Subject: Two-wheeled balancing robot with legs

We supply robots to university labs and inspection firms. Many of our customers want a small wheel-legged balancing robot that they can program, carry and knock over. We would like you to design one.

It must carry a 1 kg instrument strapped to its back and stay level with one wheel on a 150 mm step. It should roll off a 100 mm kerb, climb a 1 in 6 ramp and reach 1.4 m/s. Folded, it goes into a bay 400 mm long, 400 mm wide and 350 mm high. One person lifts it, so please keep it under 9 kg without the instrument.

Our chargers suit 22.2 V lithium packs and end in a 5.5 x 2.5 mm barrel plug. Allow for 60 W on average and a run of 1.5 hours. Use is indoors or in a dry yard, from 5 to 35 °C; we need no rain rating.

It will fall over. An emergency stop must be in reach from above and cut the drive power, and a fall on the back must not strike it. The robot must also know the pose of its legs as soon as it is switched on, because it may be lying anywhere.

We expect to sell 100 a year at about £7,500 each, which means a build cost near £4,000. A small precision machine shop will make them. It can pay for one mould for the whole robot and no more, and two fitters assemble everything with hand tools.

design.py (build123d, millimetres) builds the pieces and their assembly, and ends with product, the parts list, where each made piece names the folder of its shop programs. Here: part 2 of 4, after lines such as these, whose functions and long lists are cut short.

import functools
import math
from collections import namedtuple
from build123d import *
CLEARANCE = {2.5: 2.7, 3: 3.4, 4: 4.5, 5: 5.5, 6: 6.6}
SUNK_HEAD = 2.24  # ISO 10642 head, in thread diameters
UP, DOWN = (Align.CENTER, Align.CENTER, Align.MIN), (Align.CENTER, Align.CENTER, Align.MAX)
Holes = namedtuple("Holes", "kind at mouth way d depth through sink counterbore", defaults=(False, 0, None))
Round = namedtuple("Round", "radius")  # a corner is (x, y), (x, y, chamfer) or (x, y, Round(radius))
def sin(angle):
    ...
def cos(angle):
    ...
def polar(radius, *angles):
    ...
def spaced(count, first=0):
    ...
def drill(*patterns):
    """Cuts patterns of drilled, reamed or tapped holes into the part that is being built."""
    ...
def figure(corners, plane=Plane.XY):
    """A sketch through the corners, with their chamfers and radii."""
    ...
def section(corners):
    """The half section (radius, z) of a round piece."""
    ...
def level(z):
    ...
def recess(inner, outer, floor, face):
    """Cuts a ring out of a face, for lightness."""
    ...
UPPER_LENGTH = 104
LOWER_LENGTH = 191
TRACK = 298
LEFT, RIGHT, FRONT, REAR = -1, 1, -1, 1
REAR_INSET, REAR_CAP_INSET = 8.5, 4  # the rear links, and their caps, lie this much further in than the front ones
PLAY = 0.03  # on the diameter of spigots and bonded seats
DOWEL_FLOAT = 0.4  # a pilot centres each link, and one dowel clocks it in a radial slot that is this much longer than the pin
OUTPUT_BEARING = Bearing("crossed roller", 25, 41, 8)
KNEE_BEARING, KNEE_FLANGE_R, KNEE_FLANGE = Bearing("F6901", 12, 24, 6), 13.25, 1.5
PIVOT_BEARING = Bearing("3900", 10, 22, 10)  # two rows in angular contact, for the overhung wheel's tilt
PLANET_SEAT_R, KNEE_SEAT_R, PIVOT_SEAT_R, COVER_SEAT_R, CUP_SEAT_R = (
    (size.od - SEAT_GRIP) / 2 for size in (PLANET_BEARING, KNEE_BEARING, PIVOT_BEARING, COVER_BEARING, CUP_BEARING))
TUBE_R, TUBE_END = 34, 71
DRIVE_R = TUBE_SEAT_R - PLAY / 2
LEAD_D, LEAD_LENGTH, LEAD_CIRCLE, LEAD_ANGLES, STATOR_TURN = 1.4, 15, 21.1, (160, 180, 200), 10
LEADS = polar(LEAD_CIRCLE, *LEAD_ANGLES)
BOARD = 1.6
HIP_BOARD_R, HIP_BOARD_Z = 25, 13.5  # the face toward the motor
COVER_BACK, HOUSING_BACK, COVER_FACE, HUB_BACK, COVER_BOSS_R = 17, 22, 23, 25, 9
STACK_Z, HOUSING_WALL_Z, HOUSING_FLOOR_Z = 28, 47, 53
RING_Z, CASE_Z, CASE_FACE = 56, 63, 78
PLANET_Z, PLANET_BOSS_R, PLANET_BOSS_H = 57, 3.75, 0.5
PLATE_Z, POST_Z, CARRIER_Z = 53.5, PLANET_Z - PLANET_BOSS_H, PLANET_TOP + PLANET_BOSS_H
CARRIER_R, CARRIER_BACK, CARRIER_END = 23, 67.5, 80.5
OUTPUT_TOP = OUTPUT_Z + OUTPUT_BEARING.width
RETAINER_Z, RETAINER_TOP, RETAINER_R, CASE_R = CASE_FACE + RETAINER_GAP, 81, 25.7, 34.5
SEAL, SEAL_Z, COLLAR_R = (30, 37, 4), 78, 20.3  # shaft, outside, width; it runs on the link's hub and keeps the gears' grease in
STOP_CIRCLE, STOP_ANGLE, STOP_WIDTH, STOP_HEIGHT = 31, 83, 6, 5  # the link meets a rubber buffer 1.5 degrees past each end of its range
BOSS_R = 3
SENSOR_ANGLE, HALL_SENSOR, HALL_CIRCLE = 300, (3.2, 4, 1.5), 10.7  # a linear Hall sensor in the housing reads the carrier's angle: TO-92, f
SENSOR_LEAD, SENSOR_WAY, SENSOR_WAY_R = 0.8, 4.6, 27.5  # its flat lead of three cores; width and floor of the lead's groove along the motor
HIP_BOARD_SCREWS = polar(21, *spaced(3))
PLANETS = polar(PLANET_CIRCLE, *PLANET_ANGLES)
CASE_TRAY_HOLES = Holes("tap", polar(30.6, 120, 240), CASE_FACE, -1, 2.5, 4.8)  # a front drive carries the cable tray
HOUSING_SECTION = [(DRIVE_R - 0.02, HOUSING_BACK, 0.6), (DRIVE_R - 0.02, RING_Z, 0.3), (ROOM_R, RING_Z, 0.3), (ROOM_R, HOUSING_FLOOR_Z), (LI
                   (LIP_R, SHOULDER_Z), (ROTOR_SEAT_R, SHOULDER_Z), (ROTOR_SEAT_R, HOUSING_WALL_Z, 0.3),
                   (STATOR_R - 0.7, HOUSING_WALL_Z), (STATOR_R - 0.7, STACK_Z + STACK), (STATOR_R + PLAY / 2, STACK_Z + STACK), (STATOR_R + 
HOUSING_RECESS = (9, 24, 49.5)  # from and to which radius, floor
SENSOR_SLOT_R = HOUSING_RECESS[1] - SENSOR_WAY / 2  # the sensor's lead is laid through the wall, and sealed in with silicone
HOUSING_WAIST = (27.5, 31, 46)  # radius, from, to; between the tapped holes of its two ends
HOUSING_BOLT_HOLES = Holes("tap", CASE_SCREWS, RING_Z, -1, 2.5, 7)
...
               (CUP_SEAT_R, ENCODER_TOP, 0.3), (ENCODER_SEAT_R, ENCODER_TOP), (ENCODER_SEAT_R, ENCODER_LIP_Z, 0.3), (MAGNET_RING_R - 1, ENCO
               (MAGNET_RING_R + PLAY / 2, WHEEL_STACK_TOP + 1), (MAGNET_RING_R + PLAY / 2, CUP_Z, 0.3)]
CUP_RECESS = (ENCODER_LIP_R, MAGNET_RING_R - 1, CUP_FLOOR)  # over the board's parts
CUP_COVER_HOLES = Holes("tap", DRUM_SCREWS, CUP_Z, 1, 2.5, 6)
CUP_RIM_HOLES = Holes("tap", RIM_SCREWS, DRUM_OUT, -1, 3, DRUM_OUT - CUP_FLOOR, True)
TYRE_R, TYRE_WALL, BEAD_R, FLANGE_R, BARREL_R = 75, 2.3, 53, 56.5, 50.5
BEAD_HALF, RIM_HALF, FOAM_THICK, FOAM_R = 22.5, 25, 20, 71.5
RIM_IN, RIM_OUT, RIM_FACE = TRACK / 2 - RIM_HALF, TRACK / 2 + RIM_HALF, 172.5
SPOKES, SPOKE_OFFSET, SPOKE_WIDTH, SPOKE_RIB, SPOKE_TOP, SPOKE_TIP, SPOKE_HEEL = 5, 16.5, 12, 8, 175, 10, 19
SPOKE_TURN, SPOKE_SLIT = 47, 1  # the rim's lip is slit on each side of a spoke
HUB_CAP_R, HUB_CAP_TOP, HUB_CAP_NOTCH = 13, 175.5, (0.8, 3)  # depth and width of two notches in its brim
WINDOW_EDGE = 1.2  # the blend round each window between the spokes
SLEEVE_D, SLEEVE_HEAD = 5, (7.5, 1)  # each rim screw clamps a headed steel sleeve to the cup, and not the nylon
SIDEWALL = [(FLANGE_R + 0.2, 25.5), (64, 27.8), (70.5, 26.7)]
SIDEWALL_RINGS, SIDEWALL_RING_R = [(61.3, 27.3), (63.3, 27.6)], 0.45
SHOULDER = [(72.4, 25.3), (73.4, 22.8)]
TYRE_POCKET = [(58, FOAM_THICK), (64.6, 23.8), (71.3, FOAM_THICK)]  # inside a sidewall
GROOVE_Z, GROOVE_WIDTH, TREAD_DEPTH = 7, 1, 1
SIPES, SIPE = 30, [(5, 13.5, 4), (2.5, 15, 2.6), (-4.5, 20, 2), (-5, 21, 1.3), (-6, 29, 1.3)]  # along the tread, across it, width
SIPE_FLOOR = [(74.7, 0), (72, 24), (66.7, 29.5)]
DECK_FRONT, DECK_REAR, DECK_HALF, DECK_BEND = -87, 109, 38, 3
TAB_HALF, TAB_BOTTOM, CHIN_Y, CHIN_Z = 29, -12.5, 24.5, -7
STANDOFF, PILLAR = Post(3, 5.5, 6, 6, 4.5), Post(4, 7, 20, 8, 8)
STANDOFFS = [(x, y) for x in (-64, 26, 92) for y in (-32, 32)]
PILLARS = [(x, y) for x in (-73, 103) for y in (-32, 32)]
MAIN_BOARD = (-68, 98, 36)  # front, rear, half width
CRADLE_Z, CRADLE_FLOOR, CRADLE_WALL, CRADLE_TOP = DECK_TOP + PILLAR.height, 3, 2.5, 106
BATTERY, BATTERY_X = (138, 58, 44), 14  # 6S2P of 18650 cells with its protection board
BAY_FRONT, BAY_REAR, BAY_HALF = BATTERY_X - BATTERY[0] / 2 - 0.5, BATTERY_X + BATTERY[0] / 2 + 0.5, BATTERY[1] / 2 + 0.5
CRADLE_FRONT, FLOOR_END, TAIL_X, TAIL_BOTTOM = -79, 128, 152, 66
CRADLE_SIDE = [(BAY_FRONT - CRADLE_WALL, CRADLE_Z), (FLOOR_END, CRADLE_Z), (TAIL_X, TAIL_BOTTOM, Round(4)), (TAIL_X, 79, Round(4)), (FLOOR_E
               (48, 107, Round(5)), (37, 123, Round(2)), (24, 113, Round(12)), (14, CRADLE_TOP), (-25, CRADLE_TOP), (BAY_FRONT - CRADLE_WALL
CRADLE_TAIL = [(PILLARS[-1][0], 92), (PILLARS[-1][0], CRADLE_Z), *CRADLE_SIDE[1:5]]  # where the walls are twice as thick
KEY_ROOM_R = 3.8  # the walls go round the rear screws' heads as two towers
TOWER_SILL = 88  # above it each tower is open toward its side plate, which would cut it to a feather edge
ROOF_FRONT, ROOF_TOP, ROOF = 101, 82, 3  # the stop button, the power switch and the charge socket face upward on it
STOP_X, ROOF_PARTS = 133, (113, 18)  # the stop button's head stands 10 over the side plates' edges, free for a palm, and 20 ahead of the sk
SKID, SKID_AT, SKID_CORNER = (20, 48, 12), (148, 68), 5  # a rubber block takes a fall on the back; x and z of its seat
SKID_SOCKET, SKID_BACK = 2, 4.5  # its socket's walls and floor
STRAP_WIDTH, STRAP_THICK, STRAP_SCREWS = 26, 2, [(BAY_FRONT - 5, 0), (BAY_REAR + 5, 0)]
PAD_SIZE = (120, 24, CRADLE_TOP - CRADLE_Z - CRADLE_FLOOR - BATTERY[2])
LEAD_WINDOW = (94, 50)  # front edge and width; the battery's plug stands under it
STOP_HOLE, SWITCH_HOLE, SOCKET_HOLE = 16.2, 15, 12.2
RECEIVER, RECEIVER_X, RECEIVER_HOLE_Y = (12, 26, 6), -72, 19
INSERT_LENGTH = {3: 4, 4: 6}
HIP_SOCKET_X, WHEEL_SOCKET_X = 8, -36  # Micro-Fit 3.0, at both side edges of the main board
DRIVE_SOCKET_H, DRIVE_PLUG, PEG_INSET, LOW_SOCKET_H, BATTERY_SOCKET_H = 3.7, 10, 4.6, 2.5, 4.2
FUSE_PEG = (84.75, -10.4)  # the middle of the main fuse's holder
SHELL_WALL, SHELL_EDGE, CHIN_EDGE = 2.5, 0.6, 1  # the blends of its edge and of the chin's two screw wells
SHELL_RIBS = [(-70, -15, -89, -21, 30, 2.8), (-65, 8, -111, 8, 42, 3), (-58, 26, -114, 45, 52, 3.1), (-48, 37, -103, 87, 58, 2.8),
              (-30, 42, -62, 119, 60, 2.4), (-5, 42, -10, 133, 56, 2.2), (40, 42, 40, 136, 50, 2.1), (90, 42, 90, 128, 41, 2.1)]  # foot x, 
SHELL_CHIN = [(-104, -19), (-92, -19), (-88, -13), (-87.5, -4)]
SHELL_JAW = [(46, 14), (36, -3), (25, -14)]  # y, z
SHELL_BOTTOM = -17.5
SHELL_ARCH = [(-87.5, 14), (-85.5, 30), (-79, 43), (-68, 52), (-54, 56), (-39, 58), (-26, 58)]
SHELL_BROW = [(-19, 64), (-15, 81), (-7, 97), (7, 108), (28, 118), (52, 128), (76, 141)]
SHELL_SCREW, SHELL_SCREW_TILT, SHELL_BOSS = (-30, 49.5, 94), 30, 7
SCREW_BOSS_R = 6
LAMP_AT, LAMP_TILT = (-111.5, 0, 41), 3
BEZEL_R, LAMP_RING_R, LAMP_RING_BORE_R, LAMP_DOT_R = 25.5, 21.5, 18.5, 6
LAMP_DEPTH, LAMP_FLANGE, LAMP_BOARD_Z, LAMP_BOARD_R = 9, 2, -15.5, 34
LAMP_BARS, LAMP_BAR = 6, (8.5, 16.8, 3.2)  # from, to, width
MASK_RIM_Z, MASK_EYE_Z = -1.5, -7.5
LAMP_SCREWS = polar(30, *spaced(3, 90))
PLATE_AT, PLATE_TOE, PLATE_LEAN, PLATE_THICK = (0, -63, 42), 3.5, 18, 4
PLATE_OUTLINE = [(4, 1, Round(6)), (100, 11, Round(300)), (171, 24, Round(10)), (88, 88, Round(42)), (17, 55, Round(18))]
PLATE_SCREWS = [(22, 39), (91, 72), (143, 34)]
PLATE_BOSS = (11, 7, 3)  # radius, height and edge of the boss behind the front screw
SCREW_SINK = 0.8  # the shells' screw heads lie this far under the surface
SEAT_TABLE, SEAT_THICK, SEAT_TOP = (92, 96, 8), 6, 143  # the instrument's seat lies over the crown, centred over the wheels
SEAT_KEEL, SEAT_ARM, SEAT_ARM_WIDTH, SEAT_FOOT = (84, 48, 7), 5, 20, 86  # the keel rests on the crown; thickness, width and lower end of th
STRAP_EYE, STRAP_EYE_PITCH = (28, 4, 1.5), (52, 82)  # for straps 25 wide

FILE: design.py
def make_carrier_plate():
    with BuildPart() as plate:
        revolve(section(CARRIER_PLATE_SECTION), Axis.Z)
        with BuildSketch(level(POST_Z)):  # three bosses bear on the planet bearings' inner rings
            Circle(CARRIER_R + 1)
            with Locations(*PLANETS):
                Circle(PLANET_BOSS_R, mode=Mode.SUBTRACT)
        extrude(amount=PLANET_BOSS_H, mode=Mode.SUBTRACT)
        drill(PLATE_PIN_HOLES, PLATE_SCREW_HOLES, PLATE_VANE_HOLES)
    return plate.part


def sensor_way(inner=SENSOR_WAY_R):
    """The notch for the Hall sensor's lead, from a radius out through the rim."""
    with BuildSketch() as way:
        with PolarLocations((inner + TUBE_R) / 2, 1, SENSOR_ANGLE):
            SlotOverall(TUBE_R - inner, SENSOR_WAY)
    return way.sketch


def make_motor_housing():
    with BuildPart() as housing:
        revolve(section(HOUSING_SECTION), Axis.Z)
        recess(*HOUSING_RECESS, HOUSING_FLOOR_Z)
        recess(HOUSING_WAIST[0], DRIVE_R, *HOUSING_WAIST[1:])
        extrude(level(HOUSING_BACK) * sensor_way(), RING_Z - HOUSING_BACK, mode=Mode.SUBTRACT)
        extrude(level(HOUSING_RECESS[2]) * sensor_way(SENSOR_SLOT_R), RING_Z - HOUSING_RECESS[2], mode=Mode.SUBTRACT)
        drill(HOUSING_BOLT_HOLES, HOUSING_DOWEL_HOLES, HOUSING_COVER_HOLES)
    return housing.part


def make_motor_cover():
    with BuildPart() as cover:
        revolve(section(MOTOR_COVER_SECTION), Axis.Z)
        with BuildSketch(level(HIP_BOARD_Z)):  # three bosses carry the driver board
            Circle(HIP_BOARD_R + 1)
            with Locations(*HIP_BOARD_SCREWS):
                Circle(BOSS_R, mode=Mode.SUBTRACT)
        extrude(amount=COVER_BACK - HIP_BOARD_Z, mode=Mode.SUBTRACT)
        recess(*MOTOR_COVER_RECESS, COVER_FACE)
        extrude(level(COVER_BACK) * sensor_way(), HOUSING_BACK - COVER_BACK, mode=Mode.SUBTRACT)
        drill(MOTOR_COVER_HOLES, MOTOR_COVER_LEAD_HOLES, MOTOR_COVER_BOARD_HOLES)
    return cover.part


def make_rotor_hub():
    with BuildPart() as hub:
        revolve(section(HUB_SECTION), Axis.Z)
        drill(HUB_HOLES)
    return hub.part


# ================================================================ legs
def upper_outline():
    """Root and knee eye, joined by two flanks that meet in a round waist."""
    root, eye = (ROOT_R * sin(ROOT_FLANK), ROOT_R * cos(ROOT_FLANK)), (UPPER_LENGTH - KNEE_R * sin(KNEE_FLANK), KNEE_R * cos(KNEE_FLANK))
    fall, rise = math.tan(math.radians(ROOT_FLANK)), math.tan(math.radians(KNEE_FLANK))
    x = (root[1] - eye[1] + fall * root[0] + rise * eye[0]) / (fall + rise)
    waist = (x, root[1] - fall * (x - root[0]))
    with BuildSketch() as outline:
        with BuildLine():
            for way in (1, -1):
                FilletPolyline(*[(px, way * py) for px, py in (root, waist, eye)], radius=WAIST_RADIUS)
            ThreePointArc(root, (-ROOT_R, 0), (root[0], -root[1]))
            ThreePointArc(eye, (UPPER_LENGTH + KNEE_R, 0), (eye[0], -eye[1]))
        make_face()
    return outline.sketch


def dogs():
    with BuildSketch() as sketch:
        with Locations(*[Location(polar(DOG_CIRCLE, a)[0], a) for a in DOG_ANGLES]):
            RectangleRounded(*DOG_SIZE)
    return sketch.sketch


def stop_groove():
    """The gear case's lugs run in it, and their buffers meet its ends."""
    start, end = polar(STOP_CIRCLE, STOP_GROOVE_END, -STOP_GROOVE_END)
    with BuildSketch() as groove:
        SlotArc(Edge.make_three_point_arc(start, (-STOP_CIRCLE, 0), end), STOP_WIDTH + 1)
    return groove.sketch


def channel(ends):
    """The wheel cable's slot along a link; one wall is flush with the windows'."""
    with BuildSketch() as slot:
        with Locations((sum(ends) / 2, (STRIP_WIDTH - CHANNEL) / 2)):
            SlotOverall(ends[1] - ends[0], CHANNEL)
    return slot.sketch


def upper_way(aside=0, start=0):
    """The cable's line from the front link's hub to its bush, or one so far to the right of it: start, both ends of its turn, and end."""
    radius, y = COIL_INNER_R + aside, CABLE_SIDE - aside
    foot, ahead = Vector(*polar(radius, COIL_EXIT)[0]), Vector(*polar(1, CHANNEL_SLANT)[0])
    corner, reach = foot + ahead * ((y - foot.Y) / ahead.Y), (CHANNEL_TURN_R - aside) * math.tan(math.radians(CHANNEL_SLANT / 2))
    return [(p.X, p.Y) for p in (foot + ahead * start, corner - ahead * reach, corner + Vector(reach, 0), Vector(UPPER_BEND, y))]


def upper_channel(width=UPPER_CHANNEL, aside=(UPPER_CHANNEL - WHEEL_CABLE) / 2, start=0):
    """A slot along that line; its left wall is flush with the hub and with the bush's window."""
    first, before, after, last = upper_way(aside, start)
    with BuildSketch() as slot:
        with BuildLine() as way:
            slant = Line(first, before)
            TangentArc(before, after, tangent=slant % 1)
            Line(after, last)
        SlotArc(way.wire(), width)
    return slot.sketch


def s_bend(x, low, high):
    """Start, middle and end of the cable's way from one level to another: x, z and slope."""
    slope = math.degrees(math.acos(1 - (high - low) / (2 * CABLE_BEND)))
    return [(x + k * CABLE_BEND * sin(slope), low + k * (high - low) / 2, slope * (k == 1)) for k in range(3)]


HUB_RISE = s_bend(0, HIP_COIL_Z, UPPER_IN + CABLE_DEPTH)
UPPER_RISE = s_bend(UPPER_BEND, UPPER_IN + CABLE_DEPTH, KNEE_COIL_Z[0])
LOWER_RISE = s_bend(LOWER_BEND, LOWER_IN + CABLE_DEPTH, LOWER_OUT + CONNECTOR[2] / 2)
UPPER_CLAMP_AT, *LOWER_CLAMPS_AT = [Location((x, (BUSH_PLAY - STRIP_WIDTH) / 2, z), (90, 0, 0))  # the set screws' tips, with z toward the link's edge
                                    for x, z in [(UPPER_CLAMP, (UPPER_IN + UPPER_OUT) / 2), *[(x, LOWER_IN + CABLE_DEPTH) for x in LOWER_CLAMPS]]]


def bush_window(ends, play=0):
    with BuildSketch() as window:
        with Locations((sum(ends) / 2, 0)):
            RectangleRounded(ends[1] - ends[0] - play, STRIP_WIDTH - play, BUSH_CORNER - play / 2)
    return window.sketch


def dowel_slot(slot):
    """Its flanks fit the dowel; its length points at the pilot."""
    with BuildSketch(level(slot.mouth)) as sketch:
        with Locations(slot.at):
            SlotOverall(slot.pin + DOWEL_FLOAT, slot.pin + PLAY, rotation=90)
    return sketch.sketch


def upper_link(inset, cap_inset):
    inner, outer, pad, floor = UPPER_IN - inset, UPPER_OUT - inset, PAD_TOP - cap_inset, POCKET_FLOOR - cap_inset
    with BuildPart() as link:
        extrude(level(inner) * upper_outline(), outer - inner, dir=(0, 0, 1))
        fillet(link.faces().filter_by(Plane.XY).edges(), LINK_EDGE)
        if inset:  # it lies close over the gear case
            revolve(section([(0, outer), (PAD_R, outer), (PAD_R, pad, Round(LINK_EDGE)), (0, pad)]), Axis.Z)
            recess(*REAR_RECESS, inner)
            extrude(level(inner) * stop_groove(), STOP_GROOVE_TOP - inner, dir=(0, 0, 1), mode=Mode.SUBTRACT)
        else:
            revolve(section([(0, outer), (PAD_R, outer), (PAD_R, pad, PAD_EDGE), (0, pad)]), Axis.Z)
            extrude(level(DOG_Z) * dogs(), inner - DOG_Z)
            extrude(level(inner) * upper_channel(), STRIP_THICK + CHANNEL, dir=(0, 0, 1), mode=Mode.SUBTRACT)
            extrude(level(inner) * bush_window(UPPER_BUSH), outer - inner, mode=Mode.SUBTRACT)
            with Locations(UPPER_CLAMP_AT):
                Cylinder(CABLE_SCREW[0] / 2, KNEE_R, align=UP, mode=Mode.SUBTRACT)
        revolve(section([(0, OUTPUT_TOP), (LINK_HUB_R, OUTPUT_TOP, HUB_LEAD_IN), (LINK_HUB_R, inner), (0, inner)]), Axis.Z)
        with Locations((0, 0, OUTPUT_TOP)):
            Cylinder(OUTPUT_BEARING.bore / 2 + PLAY / 2, SOCKET_TOP - OUTPUT_TOP, align=UP, mode=Mode.SUBTRACT)
        with Locations((0, 0, floor)):
            Cylinder(POCKET_R, PAD_TOP - POCKET_FLOOR, align=UP, mode=Mode.SUBTRACT)
            Cylinder(CATCH_R, CATCH_TOP - POCKET_FLOOR, align=UP, mode=Mode.SUBTRACT)
        with Locations((UPPER_LENGTH, 0, KNEE_IN - inset)):
            Cylinder(KNEE_EYE_R, UPPER_IN - KNEE_IN, align=UP)
            fillet(link.edges(Select.LAST).sort_by(Axis.Z)[0], LINK_EDGE)
            Cylinder(KNEE_BOSS_R, KNEE_BOSS_TOP - KNEE_IN, align=UP)
            Cylinder(KNEE_SEAT_R, KNEE_BOSS_TOP - KNEE_IN, align=UP, mode=Mode.SUBTRACT)
            Cylinder(FLANGE_ROOM_R, KNEE_FLANGE, align=UP, mode=Mode.SUBTRACT)
        drill(LINK_SCREW_HOLES)
        extrude(dowel_slot(LINK_SLOT), LINK_SLOT.floor - LINK_SLOT.mouth, mode=Mode.SUBTRACT)
    return link.part


def make_front_upper_link():
    return upper_link(0, 0)


def make_rear_upper_link():
    return upper_link(REAR_INSET, REAR_CAP_INSET)


def cable_groove(start, rise):
    """Cuts the cable's way into a bush; it is open to one side, so that the finished lead is laid in."""
    foot, middle, top = (corner[:2] for corner in rise)
    with BuildSketch(Plane.XZ.offset(WHEEL_CABLE / 2 - CABLE_SIDE)) as groove:
        with BuildLine():
            Line((start, foot[1]), foot)
            first = TangentArc(foot, middle, tangent=(1, 0))
            TangentArc(middle, top, tangent=first % 1)
        trace(line_width=CHANNEL)
    extrude(groove.sketch, WHEEL_CABLE, dir=(0, 1, 0), mode=Mode.SUBTRACT)


def make_upper_cable_bush():
    """It clamps the cable in the link's window; its tail holds the cable in the channel, over the tray's wall."""
    with BuildPart() as bush:
        extrude(level(UPPER_IN) * upper_channel(UPPER_CHANNEL - BUSH_PLAY, start=TAIL_START + UPPER_CHANNEL / 2), STRIP_THICK + CHANNEL, dir=(0, 0, 1))
        extrude(level(UPPER_IN + STRIP_THICK) * upper_channel(CHANNEL, 0), CHANNEL, dir=(0, 0, 1), mode=Mode.SUBTRACT)
        extrude(level(UPPER_IN) * bush_window(UPPER_BUSH, BUSH_PLAY), UPPER_OUT - UPPER_IN)
        cable_groove(UPPER_BUSH[0], UPPER_RISE)
    return bush.part


def spout_side(grow):
    """The spout seen from the side, filled as far as this much beyond the cable's line."""
    top, run = HIP_COIL_Z + grow, SPOUT_RUN + grow
    return figure([(0, top), (run, top, Round(CABLE_BEND + grow)), (run, SPOUT_END), (0, SPOUT_END)], Plane.XZ)

def make_cable_tray():
    """The wheel cable lies in it like a clock's spring, walled off from the dogs and buffers."""
    below, bend_z = -WHEEL_CABLE / 2, HIP_COIL_Z - CABLE_BEND
    with BuildPart() as tray:
        extrude(SPOUT * spout_side(TRAY_TOP - HIP_COIL_Z), CHANNEL / 2 + TRAY_WALL, both=True)
        with Locations(*[Location((x, y, CASE_FACE), math.degrees(math.atan2(y, x))) for x, y in CASE_TRAY_HOLES.at]):
            Cylinder(TRAY_FOOT_R, TRAY_FOOT, align=UP)
            Box(2 * TRAY_FOOT_R, 2 * TRAY_FOOT_R, RETAINER_TOP - CASE_FACE, align=(Align.MAX, Align.CENTER, Align.MIN))
            with Locations((0, 0, TRAY_FOOT)):
                Cylinder(TRAY_FOOT_R - 0.6, STOP_HEIGHT, align=UP, mode=Mode.SUBTRACT)
        revolve(section([(0, SPOUT_END), (CASE_R + TRAY_PLAY, SPOUT_END), (CASE_R + TRAY_PLAY, CASE_FACE), (RETAINER_R + 0.3, CASE_FACE), (RETAINER_R + 0.3, RETAINER_TOP),
                         (TRAY_R - TRAY_WALL, RETAINER_TOP), (TRAY_R - TRAY_WALL, TRAY_TOP), (0, TRAY_TOP)]), Axis.Z, mode=Mode.SUBTRACT)
        revolve(section(TRAY_SECTION), Axis.Z)
        with BuildPart(mode=Mode.SUBTRACT):  # the groove, open to the link and to the outside
            extrude(SPOUT * spout_side(CHANNEL), CHANNEL / 2, both=True)
            extrude(SPOUT * spout_side(TRAY_FLOOR - HIP_COIL_Z), CHANNEL / 2, both=True, mode=Mode.SUBTRACT)
        with Locations(SPOUT * Pos(SPOUT_RUN, 0, SPOUT_END)):  # the tongue
            Box(CABLE_BEND * 2, CABLE_BEND, bend_z - SPOUT_END, align=UP, mode=Mode.SUBTRACT)
            with Locations((-(TIE_BUNDLE - WHEEL_CABLE) / 2, 0)):
                Cylinder(TIE_BUNDLE / 2, bend_z - SPOUT_END, align=UP)
            Cylinder(WHEEL_CABLE / 2, bend_z - SPOUT_END, align=UP, mode=Mode.SUBTRACT)
            with Locations((below / 2, 0)):
                Box(TIE_BUNDLE, TIE_BUNDLE, bend_z - SPOUT_END, align=(Align.MIN, Align.CENTER, Align.MIN), mode=Mode.SUBTRACT)
        drill(TRAY_HEAD_ROOM, Holes("drill", CASE_TRAY_HOLES.at, CASE_FACE, 1, CLEARANCE[2.5] + TRAY_PLAY, TRAY_FOOT))
    return tray.part


def make_cable_strip():
    """It shuts the lower link's channel; a jaw at one end and a bush at the other clamp the cable."""
    with BuildPart() as strip:
        for ends, height in ((LOWER_STRIP, STRIP_THICK), (LOWER_JAW, STRIP_THICK + CHANNEL), (LOWER_BUSH, LOWER_OUT - LOWER_IN)):
            extrude(level(LOWER_IN) * bush_window(ends, BUSH_PLAY), height)
        cable_groove(LOWER_STRIP[0], LOWER_RISE)
    return strip.part


def make_hip_cap():
    roof, foot = CAP_TOP - CAP_WALL, POCKET_FLOOR + 0.3
    arm = POCKET_R - 0.05
    clip = [(arm - CLIP_THICK, roof), (arm - CLIP_THICK, foot), (arm - 0.2, foot), (POCKET_R + CLIP_BARB, CATCH_TOP - CLIP_BARB - 0.1),
            (POCKET_R + CLIP_BARB, CATCH_TOP - CLIP_BARB), (arm, CATCH_TOP + 0.05), (arm, roof)]  # the barb's back slopes, so that the cap can be prised off
    with BuildPart() as cap:
        revolve(section([(0, roof), (CAP_R - 5, roof), (CAP_R - 5, PAD_TOP), (CAP_R, PAD_TOP), (CAP_R, CAP_TOP, Round(1.5)), (0, CAP_TOP)]), Axis.Z)
        for a in spaced(CLIP_COUNT, CLIP_TURN):
            revolve(Rot(0, 0, a) * section(clip), Axis.Z, math.degrees(CLIP_WIDTH / POCKET_R))
        with Locations(Rot(0, 0, CLIP_TURN + math.degrees(CLIP_WIDTH / POCKET_R) / 2) * Pos(CAP_R, 0, PAD_TOP)):
            Box(*PRY_NOTCH, align=(Align.MAX, Align.CENTER, Align.MIN), mode=Mode.SUBTRACT)
    return cap.part


def lower_outline():
    """Two eyes, and a hollow arc on each side that touches both."""
    low, high = 0, LOWER_LENGTH
    for _ in range(50):  # where the waist lies
        x = (low + high) / 2
        radius, other = ((run ** 2 + LOWER_WAIST ** 2 - r ** 2) / (2 * (r - LOWER_WAIST)) for run, r in ((x, KNEE_R), (LOWER_LENGTH - x, EYE_R)))
        low, high = (x, high) if radius < other else (low, x)
    knee, eye = ((cx + (x - cx) * r / (r + radius), (LOWER_WAIST + radius) * r / (r + radius)) for cx, r in ((0, KNEE_R), (LOWER_LENGTH, EYE_R)))
    with BuildSketch() as outline:
        with BuildLine():
            for side in (1, -1):
                ThreePointArc(*[(px, side * py) for px, py in (knee, (x, LOWER_WAIST), eye)])
            ThreePointArc(knee, (-KNEE_R, 0), (knee[0], -knee[1]))
            ThreePointArc(eye, (LOWER_LENGTH + EYE_R, 0), (eye[0], -eye[1]))
        make_face()
    return outline.sketch


def make_front_lower_link():
    with BuildPart() as link:
        extrude(level(LOWER_IN) * lower_outline(), LOWER_OUT - LOWER_IN, dir=(0, 0, 1))
        fillet(link.faces().filter_by(Plane.XY).edges(), LINK_EDGE)
        drill(LOWER_KNEE_HOLE, LOWER_AXLE_HOLE)
        extrude(dowel_slot(LOWER_SLOT), LOWER_SLOT.floor - LOWER_SLOT.mouth, mode=Mode.SUBTRACT)
        extrude(level(LOWER_IN) * channel(LOWER_CHANNEL), STRIP_THICK + CHANNEL, mode=Mode.SUBTRACT)
        for ends, depth in ((LOWER_STRIP, STRIP_THICK), (LOWER_JAW, STRIP_THICK + CHANNEL), (LOWER_BUSH, LOWER_OUT - LOWER_IN)):
            extrude(level(LOWER_IN) * bush_window(ends), depth, mode=Mode.SUBTRACT)
        with Locations(*LOWER_CLAMPS_AT):
            Cylinder(CABLE_SCREW[0] / 2, KNEE_R, align=UP, mode=Mode.SUBTRACT)
    return link.part


def make_rear_lower_link():
    with BuildPart() as link:
        extrude(level(REAR_LOWER_IN) * lower_outline(), REAR_LOWER_OUT - REAR_LOWER_IN, dir=(0, 0, 1))
        fillet(link.faces().filter_by(Plane.XY).edges(), LINK_EDGE)
        with Locations((LOWER_LENGTH, 0, PIVOT_EYE_Z)):
            Cylinder(PIVOT_EYE_R, REAR_LOWER_IN - PIVOT_EYE_Z, align=UP)
            fillet(link.edges().sort_by(Axis.Z)[0], LINK_EDGE)
            Cylinder(PIVOT_LIP_R, PIVOT_Z - PIVOT_EYE_Z, align=UP, mode=Mode.SUBTRACT)
        with Locations((LOWER_LENGTH, 0, PIVOT_Z)):
            Cylinder(PIVOT_SEAT_R, PIVOT_BEARING.width, align=UP, mode=Mode.SUBTRACT)
        drill(REAR_KNEE_HOLE, NOTCHES)
    return link.part


def make_knee_pin():
    with BuildPart() as pin:
        revolve(section(KNEE_PIN_SECTION), Axis.Z)
    return pin.part


def make_knee_spacer():
    with BuildPart() as spacer:
        revolve(section(KNEE_SPACER_SECTION), Axis.Z)
    return spacer.part


def make_knee_disc():
    with BuildPart() as disc:
        revolve(section(DISC_SECTION), Axis.Z)
        recess(*DISC_RECESS, DISC_IN)
    return disc.part


def make_pivot_washer():
    with BuildPart() as washer:
        revolve(section(PIVOT_WASHER_SECTION), Axis.Z)
    return washer.part


# ================================================================ wheels
def make_wheel_axle():
    with BuildPart() as axle:
        revolve(section(AXLE_SECTION), Axis.Z)
        with BuildSketch(level(AXLE_FACE)):  # three bosses carry the driver board
            Circle(AXLE_FLANGE_R + 1)
            Circle(AXLE_NECK_R, mode=Mode.SUBTRACT)
            with Locations(*AXLE_BOSSES):
                Circle(BOSS_R, mode=Mode.SUBTRACT)
        extrude(amount=WHEEL_BOARD_Z - AXLE_FACE, mode=Mode.SUBTRACT)
        with BuildSketch(level(AXLE_WELL_FLOOR)):
            with Locations((sum(AXLE_WELL) / 2, 0)):
                SlotOverall(AXLE_WELL[1] - AXLE_WELL[0], AXLE_WELL_WIDTH)
        extrude(amount=AXLE_FACE - AXLE_WELL_FLOOR, mode=Mode.SUBTRACT)
        with BuildSketch(Plane.YZ.offset(-CABLE_OFFSET)):
            with Locations((0, sum(AXLE_SLIT) / 2)):
                SlotOverall(AXLE_SLIT[1] - AXLE_SLIT[0], CABLE_BORE, rotation=90)
        extrude(amount=-STUB_R, mode=Mode.SUBTRACT)
        drill(AXLE_SCREW_HOLE, AXLE_DOWEL_HOLE, AXLE_CABLE_HOLE, AXLE_BOARD_HOLES)
    return axle.part


def make_drum_cover():
    with BuildPart() as cover:
        revolve(section(DRUM_COVER_SECTION), Axis.Z)
        recess(*DRUM_COVER_RECESS, COVER_SEAT_TOP)
        drill(DRUM_COVER_HOLES)
    return cover.part


def make_drum_cup():
    with BuildPart() as cup:
        revolve(section(CUP_SECTION), Axis.Z)
        recess(*CUP_RECESS, ENCODER_LIP_Z)
        drill(CUP_COVER_HOLES, CUP_RIM_HOLES)
    return cup.part


def make_rim():
    inner, outer = TRACK / 2 - BEAD_HALF, TRACK / 2 + BEAD_HALF
    barrel = [(BEAD_R + 1, RIM_IN), (FLANGE_R, RIM_IN, 0.5), (FLANGE_R, inner), (BEAD_R, inner), (BEAD_R, outer), (FLANGE_R, outer), (FLANGE_R, RIM_OUT, 0.5),
              (BEAD_R, RIM_OUT), (BARREL_R, RIM_FACE - 1), (BARREL_R, RIM_IN + 4)]
    near, far = SPOKE_OFFSET - SPOKE_RIB / 2, SPOKE_OFFSET + SPOKE_RIB / 2
    with BuildPart() as rim:
        with BuildSketch(level(DRUM_OUT)) as web:
            Circle(BEAD_R - 0.5)
            Circle(BARREL_R - 1, mode=Mode.SUBTRACT)
            Circle(RIM_HUB_R)
            with PolarLocations(0, SPOKES):
                with Locations((-SPOKE_WIDTH / 2, SPOKE_OFFSET)):
                    Rectangle(FLANGE_R, SPOKE_WIDTH, align=(Align.MIN, Align.CENTER))
            Circle(BEAD_R - 0.5, mode=Mode.INTERSECT)
            fillet([v for window in web.faces()[0].inner_wires() for v in window.vertices()], 3)
        extrude(amount=RIM_FACE - DRUM_OUT)
        fillet([edge for window in rim.faces().sort_by(Axis.Z)[-1].inner_wires() for edge in window.edges()], WINDOW_EDGE)
        revolve(section(barrel), Axis.Z)
        with BuildSketch(level(RIM_OUT)):
            with PolarLocations(0, SPOKES):
                with Locations((BARREL_R - 5, SPOKE_OFFSET)):
                    Rectangle(15, SPOKE_RIB + 2 * SPOKE_SLIT, align=(Align.MIN, Align.CENTER))
        extrude(amount=-SPOKE_SLIT, mode=Mode.SUBTRACT)
        with BuildSketch(level(RIM_FACE - 1)):  # a raised rib on each spoke
            with PolarLocations(0, SPOKES):
                Polygon((SPOKE_HEEL, near), (FLANGE_R, near), (FLANGE_R, far), (SPOKE_TIP, far), align=None)
            Circle(FLANGE_R - 0.6, mode=Mode.INTERSECT)
        extrude(amount=SPOKE_TOP - RIM_FACE + 1)
        drill(Holes("drill", RIM_SCREWS, RIM_FACE, -1, SLEEVE_D, RIM_FACE - DRUM_OUT, counterbore=(SLEEVE_HEAD[0] + 0.3, SLEEVE_HEAD[1])),
              Holes("drill", [(0, 0)], RIM_FACE, -1, 2 * SPIGOT_R + 0.3, RIM_FACE - DRUM_OUT))
    return rim.part


def make_hub_cap():
    with BuildPart() as cap:
        with BuildSketch(Plane.XZ):
            with BuildLine():
                Polyline((0, HUB_CAP_TOP), (0, RIM_FACE), (SPIGOT_R - 1.5, RIM_FACE), (SPIGOT_R - 1.5, SPIGOT_TOP + 0.3), (SPIGOT_R - 0.3, SPIGOT_TOP + 0.3), (SPIGOT_R, SPIGOT_TOP + 0.6),
                         (SPIGOT_R, RIM_FACE), (HUB_CAP_R, RIM_FACE), (HUB_CAP_R, RIM_FACE + 0.8))
                TangentArc((0, HUB_CAP_TOP), (HUB_CAP_R, RIM_FACE + 0.8), tangent=(1, 0))
            make_face()
        revolve(axis=Axis.Z)
        with Locations((0, 0, RIM_FACE)):
            with PolarLocations(HUB_CAP_R, 2, -SPOKE_TURN, 180):
                Box(*HUB_CAP_NOTCH, HUB_CAP_TOP - RIM_FACE, align=(Align.MAX, Align.CENTER, Align.MIN), mode=Mode.SUBTRACT)
    return cap.part


def tyre_section():
    """The tyre's outside, closed along the rim."""
    with BuildSketch(Plane.XZ) as sketch:
        with BuildLine():
            for hand in (1, -1):
                ThreePointArc(*[(r, hand * z) for r, z in SIDEWALL])
                ThreePointArc(*[(r, hand * z) for r, z in (SIDEWALL[-1], *SHOULDER)])
            ThreePointArc(SHOULDER[-1], (TYRE_R, 0), (SHOULDER[-1][0], -SHOULDER[-1][1]))
            Line(SIDEWALL[0], (SIDEWALL[0][0], -SIDEWALL[0][1]))
        make_face()
    return sketch.sketch


def sipe(hand):
    """One tread groove on a shoulder, as a solid."""
    with BuildPart() as groove:
        with BuildSketch(Plane.YZ.offset(SIDEWALL[1][0])):
            with BuildLine():
                Polyline(*[(u + width / 2, hand * z) for u, z, width in SIPE], *[(u - width / 2, hand * z) for u, z, width in SIPE[::-1]], close=True)
            make_face()
        extrude(amount=TYRE_R - SIDEWALL[1][0] + 1, dir=(1, 0, 0))
        extrude(section([(BEAD_R, 0), *[(r, hand * z) for r, z in SIPE_FLOOR], (BEAD_R, hand * 30)]), 10, both=True, mode=Mode.SUBTRACT)
    return groove.part


def tyre_room():
    """The half section of the room inside the tyre."""
    (bead, half), _, (tread, _) = TYRE_POCKET
    with BuildSketch(Plane.XZ) as room:
        with BuildLine():
            for hand in (1, -1):
                ThreePointArc(*[(r, hand * z) for r, z in TYRE_POCKET])
            ThreePointArc((tread, half), (TYRE_R - TYRE_WALL, 0), (tread, -half))
            Polyline((bead, half), (BEAD_R - 1, half), (BEAD_R - 1, -half), (bead, -half))
        make_face()
    return room.sketch


@functools.cache
def tyre_body():
    """The tyre with its tread, not yet hollow."""
    with BuildPart() as tyre:
        revolve(tyre_section(), Axis.Z)
        revolve(section([(BEAD_R, -BEAD_HALF), (FLANGE_R + 1, -BEAD_HALF), (FLANGE_R + 1, BEAD_HALF), (BEAD_R, BEAD_HALF)]), Axis.Z)
        with BuildSketch(Plane.XZ):
            with Locations(*[(r, hand * z) for r, z in SIDEWALL_RINGS for hand in (1, -1)]):
                Circle(SIDEWALL_RING_R)
        revolve(axis=Axis.Z)
        with BuildSketch(Plane.XZ):
            with Locations((TYRE_R, GROOVE_Z), (TYRE_R, -GROOVE_Z)):
                Rectangle(2 * TREAD_DEPTH, GROOVE_WIDTH)
        revolve(axis=Axis.Z, mode=Mode.SUBTRACT)
        pair = [sipe(1), sipe(-1)]
        with PolarLocations(0, SIPES, 3):
            add(pair, mode=Mode.SUBTRACT)
    return tyre.part


def make_tyre():
    with BuildPart() as tyre:
        add(tyre_body())
        revolve(tyre_room(), Axis.Z, mode=Mode.SUBTRACT)
    return tyre.part


def make_tyre_foam():
    with BuildPart() as foam:
        with BuildSketch():
            Circle(FOAM_R)
            Circle(BEAD_R, mode=Mode.SUBTRACT)
        extrude(amount=FOAM_THICK)
    return foam.part


# ================================================================ shells, lamp and battery cradle
def shell_ribs(steps=3):
    """The ribs, with more between them on smooth curves."""
    rows = [[2 * a - b for a, b in zip(*SHELL_RIBS[:2])], *SHELL_RIBS, [2 * b - a for a, b in zip(*SHELL_RIBS[-2:])]]
    between = lambda a, b, c, d, t: b + t * ((c - a) + t * (2 * a - 5 * b + 4 * c - d + t * (3 * (b - c) + d - a))) / 2
    return [[between(*column, k / steps) for column in zip(*rows[n:n + 4])] for n in range(len(rows) - 3) for k in range(steps)] + [SHELL_RIBS[-1]]


@functools.cache
def shell_body(wall):
    """The helmet's outside, or with a wall the room in it, lofted through ribs that fan out from chin to crown."""
    rows, ribs = shell_ribs(), []
    crowns = [Vector(row[2], 0, row[3]) for row in rows]
    for k, (x0, z0, _, _, half, fullness) in enumerate(rows):
        foot = Vector(x0, 0, z0)
        rise = (crowns[k] - foot).normalized()
        along = (crowns[min(k + 1, len(rows) - 1)] - crowns[max(k - 1, 0)]).normalized()
        high, wide = (crowns[k] - foot).length - wall / rise.cross(along).length, half - wall
        turns = [180 * n / 14 for n in range(15)]
        reach = [(abs(cos(t)) ** fullness + abs(sin(t)) ** fullness) ** (-1 / fullness) for t in turns]
        points = [foot + Vector(0, wide * r * cos(t), 0) + rise * high * r * sin(t) for t, r in zip(turns, reach)]
        arch = Edge.make_spline(points, [rise * high, -rise * high], parameters=[math.radians(t) for t in turns], scale=False)
        ribs.append(Wire([arch, Edge.make_line(points[-1], points[0])]))
    return Solid.make_loft(ribs)


LAMP = Location(LAMP_AT, (0, LAMP_TILT, 0)) * Location(Plane((0, 0, 0), x_dir=(0, -1, 0), z_dir=(-1, 0, 0)))
SHELL_SCREWS = [Location((SHELL_SCREW[0], side * SHELL_SCREW[1], SHELL_SCREW[2]), (-side * (90 - SHELL_SCREW_TILT), 0, 0)) for side in (LEFT, RIGHT)]
CHIN_SEAT = 3
CHIN_SCREWS = [Location((DECK_FRONT - CHIN_SEAT, y, CHIN_Z), (0, -90, 0)) for y in (-CHIN_Y, CHIN_Y)]
PLATES = {LEFT: Location(PLATE_AT) * Rot(0, 0, PLATE_TOE) * Rot(90 - PLATE_LEAN, 0, 0),
          RIGHT: Location((PLATE_AT[0], -PLATE_AT[1], PLATE_AT[2])) * Rot(0, 0, -PLATE_TOE) * Rot(PLATE_LEAN - 90, 0, 0)}
SIDE_SCREWS = [PLATES[side] * Pos(x, -side * y, 0) for side in (LEFT, RIGHT) for x, y in PLATE_SCREWS]


def sunk_seat(depth):
    """Cuts the seat of a shell's M4 countersunk screw at each of the present locations."""
    head = SUNK_HEAD * 4 / 2
    Cylinder(CLEARANCE[4] / 2, depth, align=DOWN, mode=Mode.SUBTRACT)
    Cone(CLEARANCE[4] / 2, head + SCREW_SINK, head + SCREW_SINK - CLEARANCE[4] / 2, align=DOWN, mode=Mode.SUBTRACT)
    Cylinder(head + SCREW_SINK, 3, align=UP, mode=Mode.SUBTRACT)


def insert_seat(d):
    """Cuts the hole of a heat-set insert, with room for the screw's tip, at each of the present locations."""
    Cylinder((d + 1) / 2, INSERT_LENGTH[d] + 1.5, align=DOWN, mode=Mode.SUBTRACT)


def make_nose_shell():
    with BuildPart() as shell:
        add(shell_body(0))
        with BuildSketch(Plane.XZ):  # the edge, seen from the side
            with BuildLine():
                Line(*SHELL_CHIN[:2])
                Spline(*SHELL_CHIN[1:], tangents=[(1, 0), (0, 1)])
                Spline(SHELL_CHIN[-1], *SHELL_ARCH, tangents=[(0, 1), (1, 0)])
                corner = TangentArc(SHELL_ARCH[-1], SHELL_BROW[0], tangent=(1, 0))
                Spline(*SHELL_BROW, tangents=[corner % 1, (cos(30), sin(30))])
                Polyline(SHELL_BROW[-1], (-130, SHELL_BROW[-1][1]), (-130, SHELL_CHIN[0][1]), SHELL_CHIN[0])
            make_face()
        extrude(amount=70, both=True, mode=Mode.INTERSECT)
        with BuildSketch(Plane.YZ):  # the chin, seen from the front
            with BuildLine():
                Spline(*SHELL_JAW, (0, SHELL_BOTTOM), *[(-y, z) for y, z in SHELL_JAW[::-1]])
                (y, z), low = SHELL_JAW[0], 2 * SHELL_BOTTOM
                Polyline((y, z), (y, low), (-y, low), (-y, z))
            make_face()
        extrude(amount=130, dir=(-1, 0, 0), mode=Mode.SUBTRACT)
        with BuildPart(mode=Mode.SUBTRACT):  # the room inside, less the bosses
            add(shell_body(SHELL_WALL))
            with Locations(LAMP * Pos(0, 0, -LAMP_DEPTH)):
                Cylinder(BEZEL_R + 2.2, LAMP_DEPTH + 6, align=UP, mode=Mode.SUBTRACT)
                with Locations(*LAMP_SCREWS):
                    Cylinder(4, LAMP_DEPTH + 6, align=UP, mode=Mode.SUBTRACT)
            with Locations(*[place * Pos(0, 0, -SHELL_BOSS) for place in SHELL_SCREWS]):
                Cylinder(SCREW_BOSS_R + 1, SHELL_BOSS + 2, align=UP, mode=Mode.SUBTRACT)
            with Locations(*[place * Pos(0, 0, -CHIN_SEAT) for place in CHIN_SCREWS]):
                Cylinder(5.5, 20, align=UP, mode=Mode.SUBTRACT)
        with Locations(*CHIN_SCREWS):
            Cylinder(4.5, CHIN_SEAT, align=DOWN)
        with Locations(LAMP):
            Cylinder(BEZEL_R + 0.15, 4 * LAMP_DEPTH, mode=Mode.SUBTRACT)
            Cone(BEZEL_R + 0.15, BEZEL_R + 7, 5, align=UP, mode=Mode.SUBTRACT)
        with Locations(*[LAMP * Location((x, y, -LAMP_DEPTH), (180, 0, 0)) for x, y in LAMP_SCREWS]):
            Cylinder((3 + 1) / 2, INSERT_LENGTH[3] + 0.5, align=DOWN, mode=Mode.SUBTRACT)
        with Locations(*SHELL_SCREWS):
            Cylinder(CLEARANCE[4] / 2, 2 * SHELL_BOSS, mode=Mode.SUBTRACT)  # the heads lie in the seat's arms
        with Locations(*CHIN_SCREWS):
            Cylinder(3.5, 30, align=UP, mode=Mode.SUBTRACT)
            Cylinder(CLEARANCE[3] / 2, CHIN_SEAT, align=DOWN, mode=Mode.SUBTRACT)
        skin = lambda: shell.faces().sort_by(SortBy.AREA)[-1]
        fillet(skin().outer_wire().edges(), SHELL_EDGE)
        fillet(skin().inner_wires().sort_by(Axis.Z)[:2].edges(), CHIN_EDGE)
    return shell.part


def side_plate(hand):
    with BuildPart() as plate:
        extrude(figure([(x, hand * y, corner) for x, y, corner in PLATE_OUTLINE]), PLATE_THICK, dir=(0, 0, -1))
        fillet(plate.faces().sort_by(Axis.Z)[-1].edges(), 1.5)
        (x, y), (radius, height, edge) = PLATE_SCREWS[0], PLATE_BOSS
        with Locations((x, hand * y, -PLATE_THICK)):  # it slips over the cradle's boss
            Cylinder(radius, height, align=DOWN)
            fillet(plate.edges().sort_by(Axis.Z)[0], edge)
            Cylinder(SCREW_BOSS_R - 0.7, height, align=DOWN, mode=Mode.SUBTRACT)
        with Locations(*[(x, hand * y, 0) for x, y in PLATE_SCREWS]):
            sunk_seat(PLATE_THICK)
    return plate.part


def make_left_side_plate():
    return side_plate(1)


def make_right_side_plate():
    return side_plate(-1)


def make_instrument_seat():
    """A table over the crown, with eyes for straps; its two arms share the shell's screws."""
    with BuildPart() as seat:
        with BuildSketch(level(SEAT_TOP - SEAT_THICK)):
            RectangleRounded(*SEAT_TABLE)
            with GridLocations(*STRAP_EYE_PITCH, 2, 2):
                RectangleRounded(*STRAP_EYE, mode=Mode.SUBTRACT)
        extrude(amount=SEAT_THICK)
        fillet(seat.faces().filter_by(Plane.XY).edges(), 1)
        with Locations((0, 0, SEAT_TOP - SEAT_THICK)):
            Box(*SEAT_KEEL, align=DOWN)
        with BuildPart():  # the arms, still filled
            add(shell_body(-SEAT_ARM))
            with Locations((SHELL_SCREW[0], 0, SEAT_FOOT)):
                Box(SEAT_ARM_WIDTH, 150, SEAT_TOP - SEAT_FOOT, align=UP, mode=Mode.INTERSECT)
        add(shell_body(-PLAY), mode=Mode.SUBTRACT)
        with Locations(*[place * Pos(0, 0, SEAT_ARM) for place in SHELL_SCREWS]):
            sunk_seat(SEAT_ARM + 1)
    return seat.part


def lamp_bars(play=0):
    with BuildSketch(level(-LAMP_DEPTH)) as bars:
        with PolarLocations(sum(LAMP_BAR[:2]) / 2, LAMP_BARS, 90):
            RectangleRounded(LAMP_BAR[1] - LAMP_BAR[0] + play, LAMP_BAR[2] + play, 1)
    return bars.sketch


def make_lamp_bezel():
    back = -LAMP_DEPTH - LAMP_FLANGE
    with BuildPart() as bezel:
        revolve(section([(BEZEL_R, 0, 0.5), (LAMP_RING_R, -1), (LAMP_RING_R, -LAMP_DEPTH), (BEZEL_R - 1, -LAMP_DEPTH), (BEZEL_R - 1, LAMP_BOARD_Z), (BEZEL_R + 1, LAMP_BOARD_Z),
                         (BEZEL_R + 1, back), (BEZEL_R + 2, back), (BEZEL_R + 2, -LAMP_DEPTH), (BEZEL_R, -LAMP_DEPTH)]), Axis.Z)
        with Locations(*[(x, y, -LAMP_DEPTH) for x, y in LAMP_SCREWS]):
            Cylinder(4, -LAMP_BOARD_Z - LAMP_DEPTH, align=DOWN)
            Cylinder(CLEARANCE[3] / 2, -LAMP_BOARD_Z - LAMP_DEPTH, align=DOWN, mode=Mode.SUBTRACT)
    return bezel.part


def make_lamp_lens():
    """A light guide: ring, six bars and a dot stand on one plate."""
    back, ring = -LAMP_DEPTH - LAMP_FLANGE, LAMP_RING_R - 0.15
    with BuildPart() as lens:
        extrude(lamp_bars(), LAMP_DEPTH)
        revolve(section([(LAMP_DOT_R, MASK_EYE_Z + 0.2), (LAMP_RING_BORE_R, MASK_RIM_Z + 0.2), (LAMP_RING_BORE_R, 1), (LAMP_DOT_R, 1)]), Axis.Z, mode=Mode.SUBTRACT)
        revolve(section([(0, back), (BEZEL_R - 1.15, back, 0.4), (BEZEL_R - 1.15, -LAMP_DEPTH), (ring, -LAMP_DEPTH), (ring, -1, 0.3), (LAMP_RING_BORE_R, -1, 0.3), (LAMP_RING_BORE_R, -LAMP_DEPTH),
                         (LAMP_DOT_R, -LAMP_DEPTH), (LAMP_DOT_R, MASK_EYE_Z + 1, Round(0.8)), (0, MASK_EYE_Z + 1)]), Axis.Z)
    return lens.part


def make_lamp_mask():
    eye, rim = LAMP_DOT_R + 0.15, LAMP_RING_BORE_R - 0.15
    with BuildPart() as mask:
        revolve(section([(eye, -LAMP_DEPTH), (rim, -LAMP_DEPTH, 0.4), (rim, MASK_RIM_Z), (eye, MASK_EYE_Z)]), Axis.Z)
        extrude(lamp_bars(0.3), LAMP_DEPTH, mode=Mode.SUBTRACT)
    return mask.part


CRADLE_SEATS = [place * Pos(0, 0, -SHELL_BOSS) for place in SHELL_SCREWS] + [place * Pos(0, 0, -PLATE_THICK) for place in SIDE_SCREWS]

PANEL = {"stop": Pos(STOP_X, 0, ROOF_TOP), **{name: Location((ROOF_PARTS[0], side * ROOF_PARTS[1], ROOF_TOP), 90) for name, side in (("switch", LEFT), ("charge", RIGHT))}}
SKID_PLACE = Pos(SKID_AT[0], 0, SKID_AT[1])


def make_battery_cradle():
    floor, outside = CRADLE_Z + CRADLE_FLOOR, BAY_HALF + CRADLE_WALL
    with BuildPart() as cradle:
        with Locations(*[(x, y, CRADLE_Z) for x, y in PILLARS[2:]]):  # the towers, as high as the walls
            Cylinder(KEY_ROOM_R + CRADLE_WALL, CRADLE_TOP, align=UP)
        extrude(figure(CRADLE_SIDE, Plane.XZ), 2 * outside, both=True, mode=Mode.INTERSECT)
        for side in (LEFT, RIGHT):
            extrude(figure(CRADLE_SIDE, Plane.XZ.offset(-side * BAY_HALF)), CRADLE_WALL, dir=(0, side, 0))
            extrude(figure(CRADLE_TAIL, Plane.XZ.offset(-side * outside)), CRADLE_WALL, dir=(0, side, 0))
        for seat in CRADLE_SEATS:  # bosses that reach from the walls to the shells
            reach = (abs(seat.position.Y) - BAY_HALF) / cos(SHELL_SCREW_TILT)
            with Locations(seat):
                Cylinder(SCREW_BOSS_R - 1, max(reach, INSERT_LENGTH[4] + 3), align=DOWN)
        with Locations((BATTERY_X, 0, floor)):
            Box(BAY_REAR - BAY_FRONT, 2 * BAY_HALF, BATTERY[2] + 1, align=UP, mode=Mode.SUBTRACT)
        with Locations((FLOOR_END, 0, floor)):
            Box(TAIL_X - FLOOR_END, 2 * BAY_HALF, ROOF_TOP - floor, align=(Align.MIN, Align.CENTER, Align.MIN), mode=Mode.SUBTRACT)
        with BuildSketch(level(CRADLE_Z)):
            with Locations(((CRADLE_FRONT + FLOOR_END) / 2, 0)):
                Rectangle(FLOOR_END - CRADLE_FRONT, 2 * outside)
            with Locations(*PILLARS):
                Circle(KEY_ROOM_R + CRADLE_WALL)
            with Locations((LEAD_WINDOW[0], 0)):  # open to the rear
                RectangleRounded(TAIL_X - LEAD_WINDOW[0], LEAD_WINDOW[1], 8, align=(Align.MIN, Align.CENTER), mode=Mode.SUBTRACT)
            with Locations((RECEIVER_X, RECEIVER_HOLE_Y)):  # for the receiver's lead
                Circle(4, mode=Mode.SUBTRACT)
        extrude(amount=CRADLE_FLOOR)
        for x, _ in STRAP_SCREWS:  # end walls, each with a post for the strap
            with Locations((BAY_FRONT - CRADLE_WALL / 2 if x < 0 else BAY_REAR + CRADLE_WALL / 2, 0, floor)):
                Box(CRADLE_WALL, 2 * outside, 12, align=UP)
                Box(CRADLE_WALL, STRAP_WIDTH, CRADLE_TOP - floor, align=UP)
            with Locations((x, 0, floor)):
                Cylinder(4, CRADLE_TOP - floor, align=UP)
            with Locations((x, 0, CRADLE_TOP)):
                insert_seat(3)
        with Locations(((ROOF_FRONT + SKID_AT[0]) / 2, 0, ROOF_TOP)):  # it also leads a blow on the skid into the walls
            Box(SKID_AT[0] - ROOF_FRONT, 2 * BAY_HALF, ROOF, align=DOWN)
        with Locations((SKID_AT[0] - SKID_BACK, 0, ROOF_TOP)):  # the skid's socket closes the tail
            Box(TAIL_X - SKID_AT[0] + SKID_BACK, 2 * BAY_HALF, SKID[2] + 2 * SKID_SOCKET, align=(Align.MIN, Align.CENTER, Align.MAX))
        with Locations(SKID_PLACE * Pos(0, 0, SKID[2] / 2)):
            Box(*SKID, align=(Align.MIN, Align.CENTER, Align.CENTER), mode=Mode.SUBTRACT)
        for name, hole in (("switch", SWITCH_HOLE), ("stop", STOP_HOLE), ("charge", SOCKET_HOLE)):
            with Locations(PANEL[name]):
                Cylinder(hole / 2, ROOF, align=DOWN, mode=Mode.SUBTRACT)
        with Locations(*[(x, y, floor) for x, y in PILLARS]):  # room for screw head and key
            Cylinder(KEY_ROOM_R, CRADLE_TOP, align=UP, mode=Mode.SUBTRACT)
            Cylinder(CLEARANCE[PILLAR.d] / 2, CRADLE_FLOOR, align=DOWN, mode=Mode.SUBTRACT)
        with Locations(*[(x, y + math.copysign(KEY_ROOM_R, y), TOWER_SILL) for x, y in PILLARS[2:]]):
            Box(2 * KEY_ROOM_R, 2 * KEY_ROOM_R, CRADLE_TOP, align=UP, mode=Mode.SUBTRACT)
        with Locations(*[PLATES[side] * Pos(0, 0, -PLATE_THICK) for side in (LEFT, RIGHT)]):  # the side plates lean on the walls' tops
            Box(400, 200, 10, align=UP, mode=Mode.SUBTRACT)
        with Locations(*CRADLE_SEATS):
            insert_seat(4)
            Cylinder(SCREW_BOSS_R + 2, 5, align=UP, mode=Mode.SUBTRACT)
    return cradle.part


def make_tail_skid():
    length, width, height = SKID
    with BuildPart() as skid:
        extrude(figure([(0, -width / 2), (length, -width / 2, Round(SKID_CORNER)), (length, width / 2, Round(SKID_CORNER)), (0, width / 2)]), height, dir=(0, 0, 1))
    return skid.part


STRAP_LENGTH = STRAP_SCREWS[1][0] - STRAP_SCREWS[0][0] + 11


def make_battery_strap():
    with BuildPart() as strap:
        with BuildSketch():
            with Locations((BATTERY_X, 0)):
                RectangleRounded(STRAP_LENGTH, STRAP_WIDTH, 8)
            with Locations(*STRAP_SCREWS):
                Circle(CLEARANCE[3] / 2, mode=Mode.SUBTRACT)
        extrude(amount=STRAP_THICK)
    return strap.part


def make_battery_pad():
    with BuildPart() as pad:
        with BuildSketch():
            RectangleRounded(*PAD_SIZE[:2], 3)
        extrude(amount=PAD_SIZE[2] + 1)  # squeezed by 1 under the strap
    return pad.part


# ================================================================ circuit boards, bare
LEAD_HOLE = 1.6


def make_main_board():
    front, rear, half = MAIN_BOARD
    with BuildPart() as board:
        with BuildSketch():
            with Locations(((front + rear) / 2, 0)):
                RectangleRounded(rear - front, 2 * half, 3)
            with Locations(*STANDOFFS):
                Circle(3.2 / 2, mode=Mode.SUBTRACT)
            with Locations(*[(x, side * (half - PEG_INSET)) for x in (WHEEL_SOCKET_X, -HIP_SOCKET_X, HIP_SOCKET_X) for side in (LEFT, RIGHT)]):  # the pegs of the drives' sockets
                Circle(3 / 2, mode=Mode.SUBTRACT)
            with Locations(FUSE_PEG):
                Circle(2.4 / 2, mode=Mode.SUBTRACT)
        extrude(amount=BOARD)
    return board.part


def make_hip_board():
    with BuildPart() as board:
        with BuildSketch():
            Circle(HIP_BOARD_R)
            with Locations(*HIP_BOARD_SCREWS):
                Circle(CLEARANCE[2.5] / 2, mode=Mode.SUBTRACT)
            with Locations(*LEADS):
                Circle(LEAD_HOLE / 2, mode=Mode.SUBTRACT)
        extrude(amount=BOARD)
    return board.part


def make_wheel_board():
    with BuildPart() as board:
        with BuildSketch():
            Circle(WHEEL_BOARD_R)
            Circle(WHEEL_BOARD_BORE_R, mode=Mode.SUBTRACT)
            with Locations(*WHEEL_BOARD_SCREWS):
                Circle(CLEARANCE[2.5] / 2, mode=Mode.SUBTRACT)
            with Locations(*WHEEL_LEADS):
                Circle(LEAD_HOLE / 2, mode=Mode.SUBTRACT)
        extrude(amount=BOARD)
    return board.part


def make_lamp_board():
    with BuildPart() as board:
        with BuildSketch():
            Circle(LAMP_BOARD_R)
            with Locations(*LAMP_SCREWS):
                Circle(3.2 / 2, mode=Mode.SUBTRACT)
        extrude(amount=BOARD)
    return board.part


# ================================================================ bought parts
def make_ring(bore, outside, height, z=0, edge=0):
    with BuildPart() as ring:
        corner = (edge,) if edge else ()
        revolve(section([(bore / 2, z), (outside / 2, z, *corner), (outside / 2, z + height, *corner), (bore / 2, z + height)]), Axis.Z)
    return ring.part


def make_bearing(size):
    """Inner and outer ring of a sealed ball bearing."""
    split = size.bore + 0.32 * (size.od - size.bore)
    return make_ring(size.bore, split, size.width), make_ring(split + 0.4, size.od, size.width, edge=0.3)


def make_tracked_bearing(size, track, roller, flange=()):
    _, bore, od, width = size
    middle = width / 2
    with BuildPart() as inner:
        revolve(section([(bore / 2, 0, 0.4), (track - 0.25, 0), (track - 0.25, middle - roller), (track, middle - roller), (track + roller, middle), (track, middle + roller),
                         (track - 0.25, middle + roller), (track - 0.25, width), (bore / 2, width, 0.4)]), Axis.Z)
    with BuildPart() as outer:
        revolve(section([(track + 0.25, 0), *(flange or [(od / 2, 0, 0.4)]), (od / 2, width, 0.4), (track + 0.25, width), (track + 0.25, middle + roller), (track + 0.25 + roller, middle),
                         (track + 0.25, middle - roller)]), Axis.Z)
    return inner.part, outer.part


def make_slotted_ring(bore, outside, z, height, slots, slot_circle, slot):
    """A lamination stack with its slot mouths, or a rotor with the gaps between its magnets."""
    with BuildPart() as ring:
        with BuildSketch(level(z)):
            Circle(outside)
            Circle(bore, mode=Mode.SUBTRACT)
            with PolarLocations(slot_circle, slots):
                Rectangle(*slot, mode=Mode.SUBTRACT)
        extrude(amount=height)
    return ring.part


def make_windings(bore, outside, stack, height, coils):
    with BuildPart() as windings:
        for face, hand in ((0, -1), (stack, 1)):
            revolve(section([(bore, face), (outside, face), (outside, face + hand * height, 0.3 * height), (bore, face + hand * height, 0.3 * height)]), Axis.Z)
            with Locations((0, 0, face + hand * height)):
                with PolarLocations((bore + outside) / 2, coils):
                    Box(outside - bore + 2, 0.8, 1.5 * height, mode=Mode.SUBTRACT)
    return windings.part


def make_motor_leads(places, z, length):
    with BuildPart() as leads:  # cut to length, and soldered into the driver board
        with Locations(*[(x, y, z) for x, y in places]):
            Cylinder(LEAD_D / 2, length, align=UP)
    return leads.part


HEADS = {"ISO4762": {2.5: (4.5, 2.5, 2), 3: (5.5, 3, 2.5), 4: (7, 4, 3)},
         "ISO7380": {2.5: (4.7, 1.4, 1.5), 3: (5.7, 1.65, 2), 4: (7.6, 2.2, 2.5), 5: (9.5, 2.75, 3), 6: (10.5, 3.3, 4)},
         "ISO10642": {2.5: (5.6, 1.55, 1.5), 3: (6.72, 1.86, 2), 4: (8.96, 2.48, 2.5)}}  # diameter, height, key


def make_screw(standard, d, length):
    across, high, key = HEADS[standard][d]
    top = 0 if standard == "ISO10642" else high
    with BuildPart() as screw:
        with BuildSketch(Plane.XZ):
            with BuildLine():
                Polyline((0, top), (0, -length), (0.38 * d, -length), (d / 2, 0.12 * d - length), (d / 2, top - high))
                if standard == "ISO10642":
                    Polyline((d / 2, -high), (across / 2, 0), (0, 0))
                elif standard == "ISO4762":
                    Polyline((d / 2, 0), (across / 2, 0), (across / 2, 0.9 * high), (across / 2 - 0.1 * high, high), (0, high))
                else:
                    Polyline((d / 2, 0), (across / 2, 0), (across / 2, 0.15 * high))
                    RadiusArc((across / 2, 0.15 * high), (0.62 * key, high), -0.6 * across)
                    Line((0.62 * key, high), (0, high))
            make_face()
        revolve(axis=Axis.Z)
        with BuildSketch(level(top)):
            RegularPolygon(key / 2, 6, major_radius=False)
        extrude(amount=-0.6 * high, mode=Mode.SUBTRACT)
    return screw.part


def make_pin(d, length, edge=None):
    edge = edge or d / 10
    with BuildPart() as pin:
        revolve(section([(0, 0), (d / 2, 0, edge), (d / 2, length, edge), (0, length)]), Axis.Z)
    return pin.part


def make_set_screw(d, length):
    with BuildPart() as screw:
        revolve(section([(0, 0), (d / 2, 0), (d / 2, -length, 0.12 * d), (0, -length)]), Axis.Z)
        with BuildSketch():
            RegularPolygon(d / 4, 6, major_radius=False)
        extrude(amount=-2, mode=Mode.SUBTRACT)
    return screw.part


def make_output_seal():
    (shaft, outside), width = (d / 2 for d in SEAL[:2]), SEAL[2]
    with BuildPart() as seal:  # its lip is drawn as it sits on the hub
        revolve(section([(outside, 0, 0.3), (outside, width), (shaft + 0.5, width), (shaft + 0.5, width - 1.2), (shaft, width - 2.5), (shaft + 0.5, width - 3), (shaft + 1.3, width - 1),
                         (outside - 1, width - 1), (outside - 1, 0)]), Axis.Z)
    return seal.part


def make_wheel_connector():
    length, width, height = CONNECTOR
    with BuildPart() as pair:  # plug and socket, mated, with the latch at one side
        Box(length, width, height, align=UP)
        with Locations((0, -width / 2, height / 2)):
            Box(10, 5, 3.4)
    return pair.part


def make_lock_nut():
    with BuildPart() as nut:  # ISO 7040 M6
        with BuildSketch():
            RegularPolygon(10 / 2, 6, major_radius=False)
        extrude(amount=5.2)
        revolve(section([(0, 5.2), (4.7, 5.2), (4.7, 7, 0.6), (0, 7)]), Axis.Z)
        Cylinder(6 / 2, 7, align=UP, mode=Mode.SUBTRACT)
    return nut.part
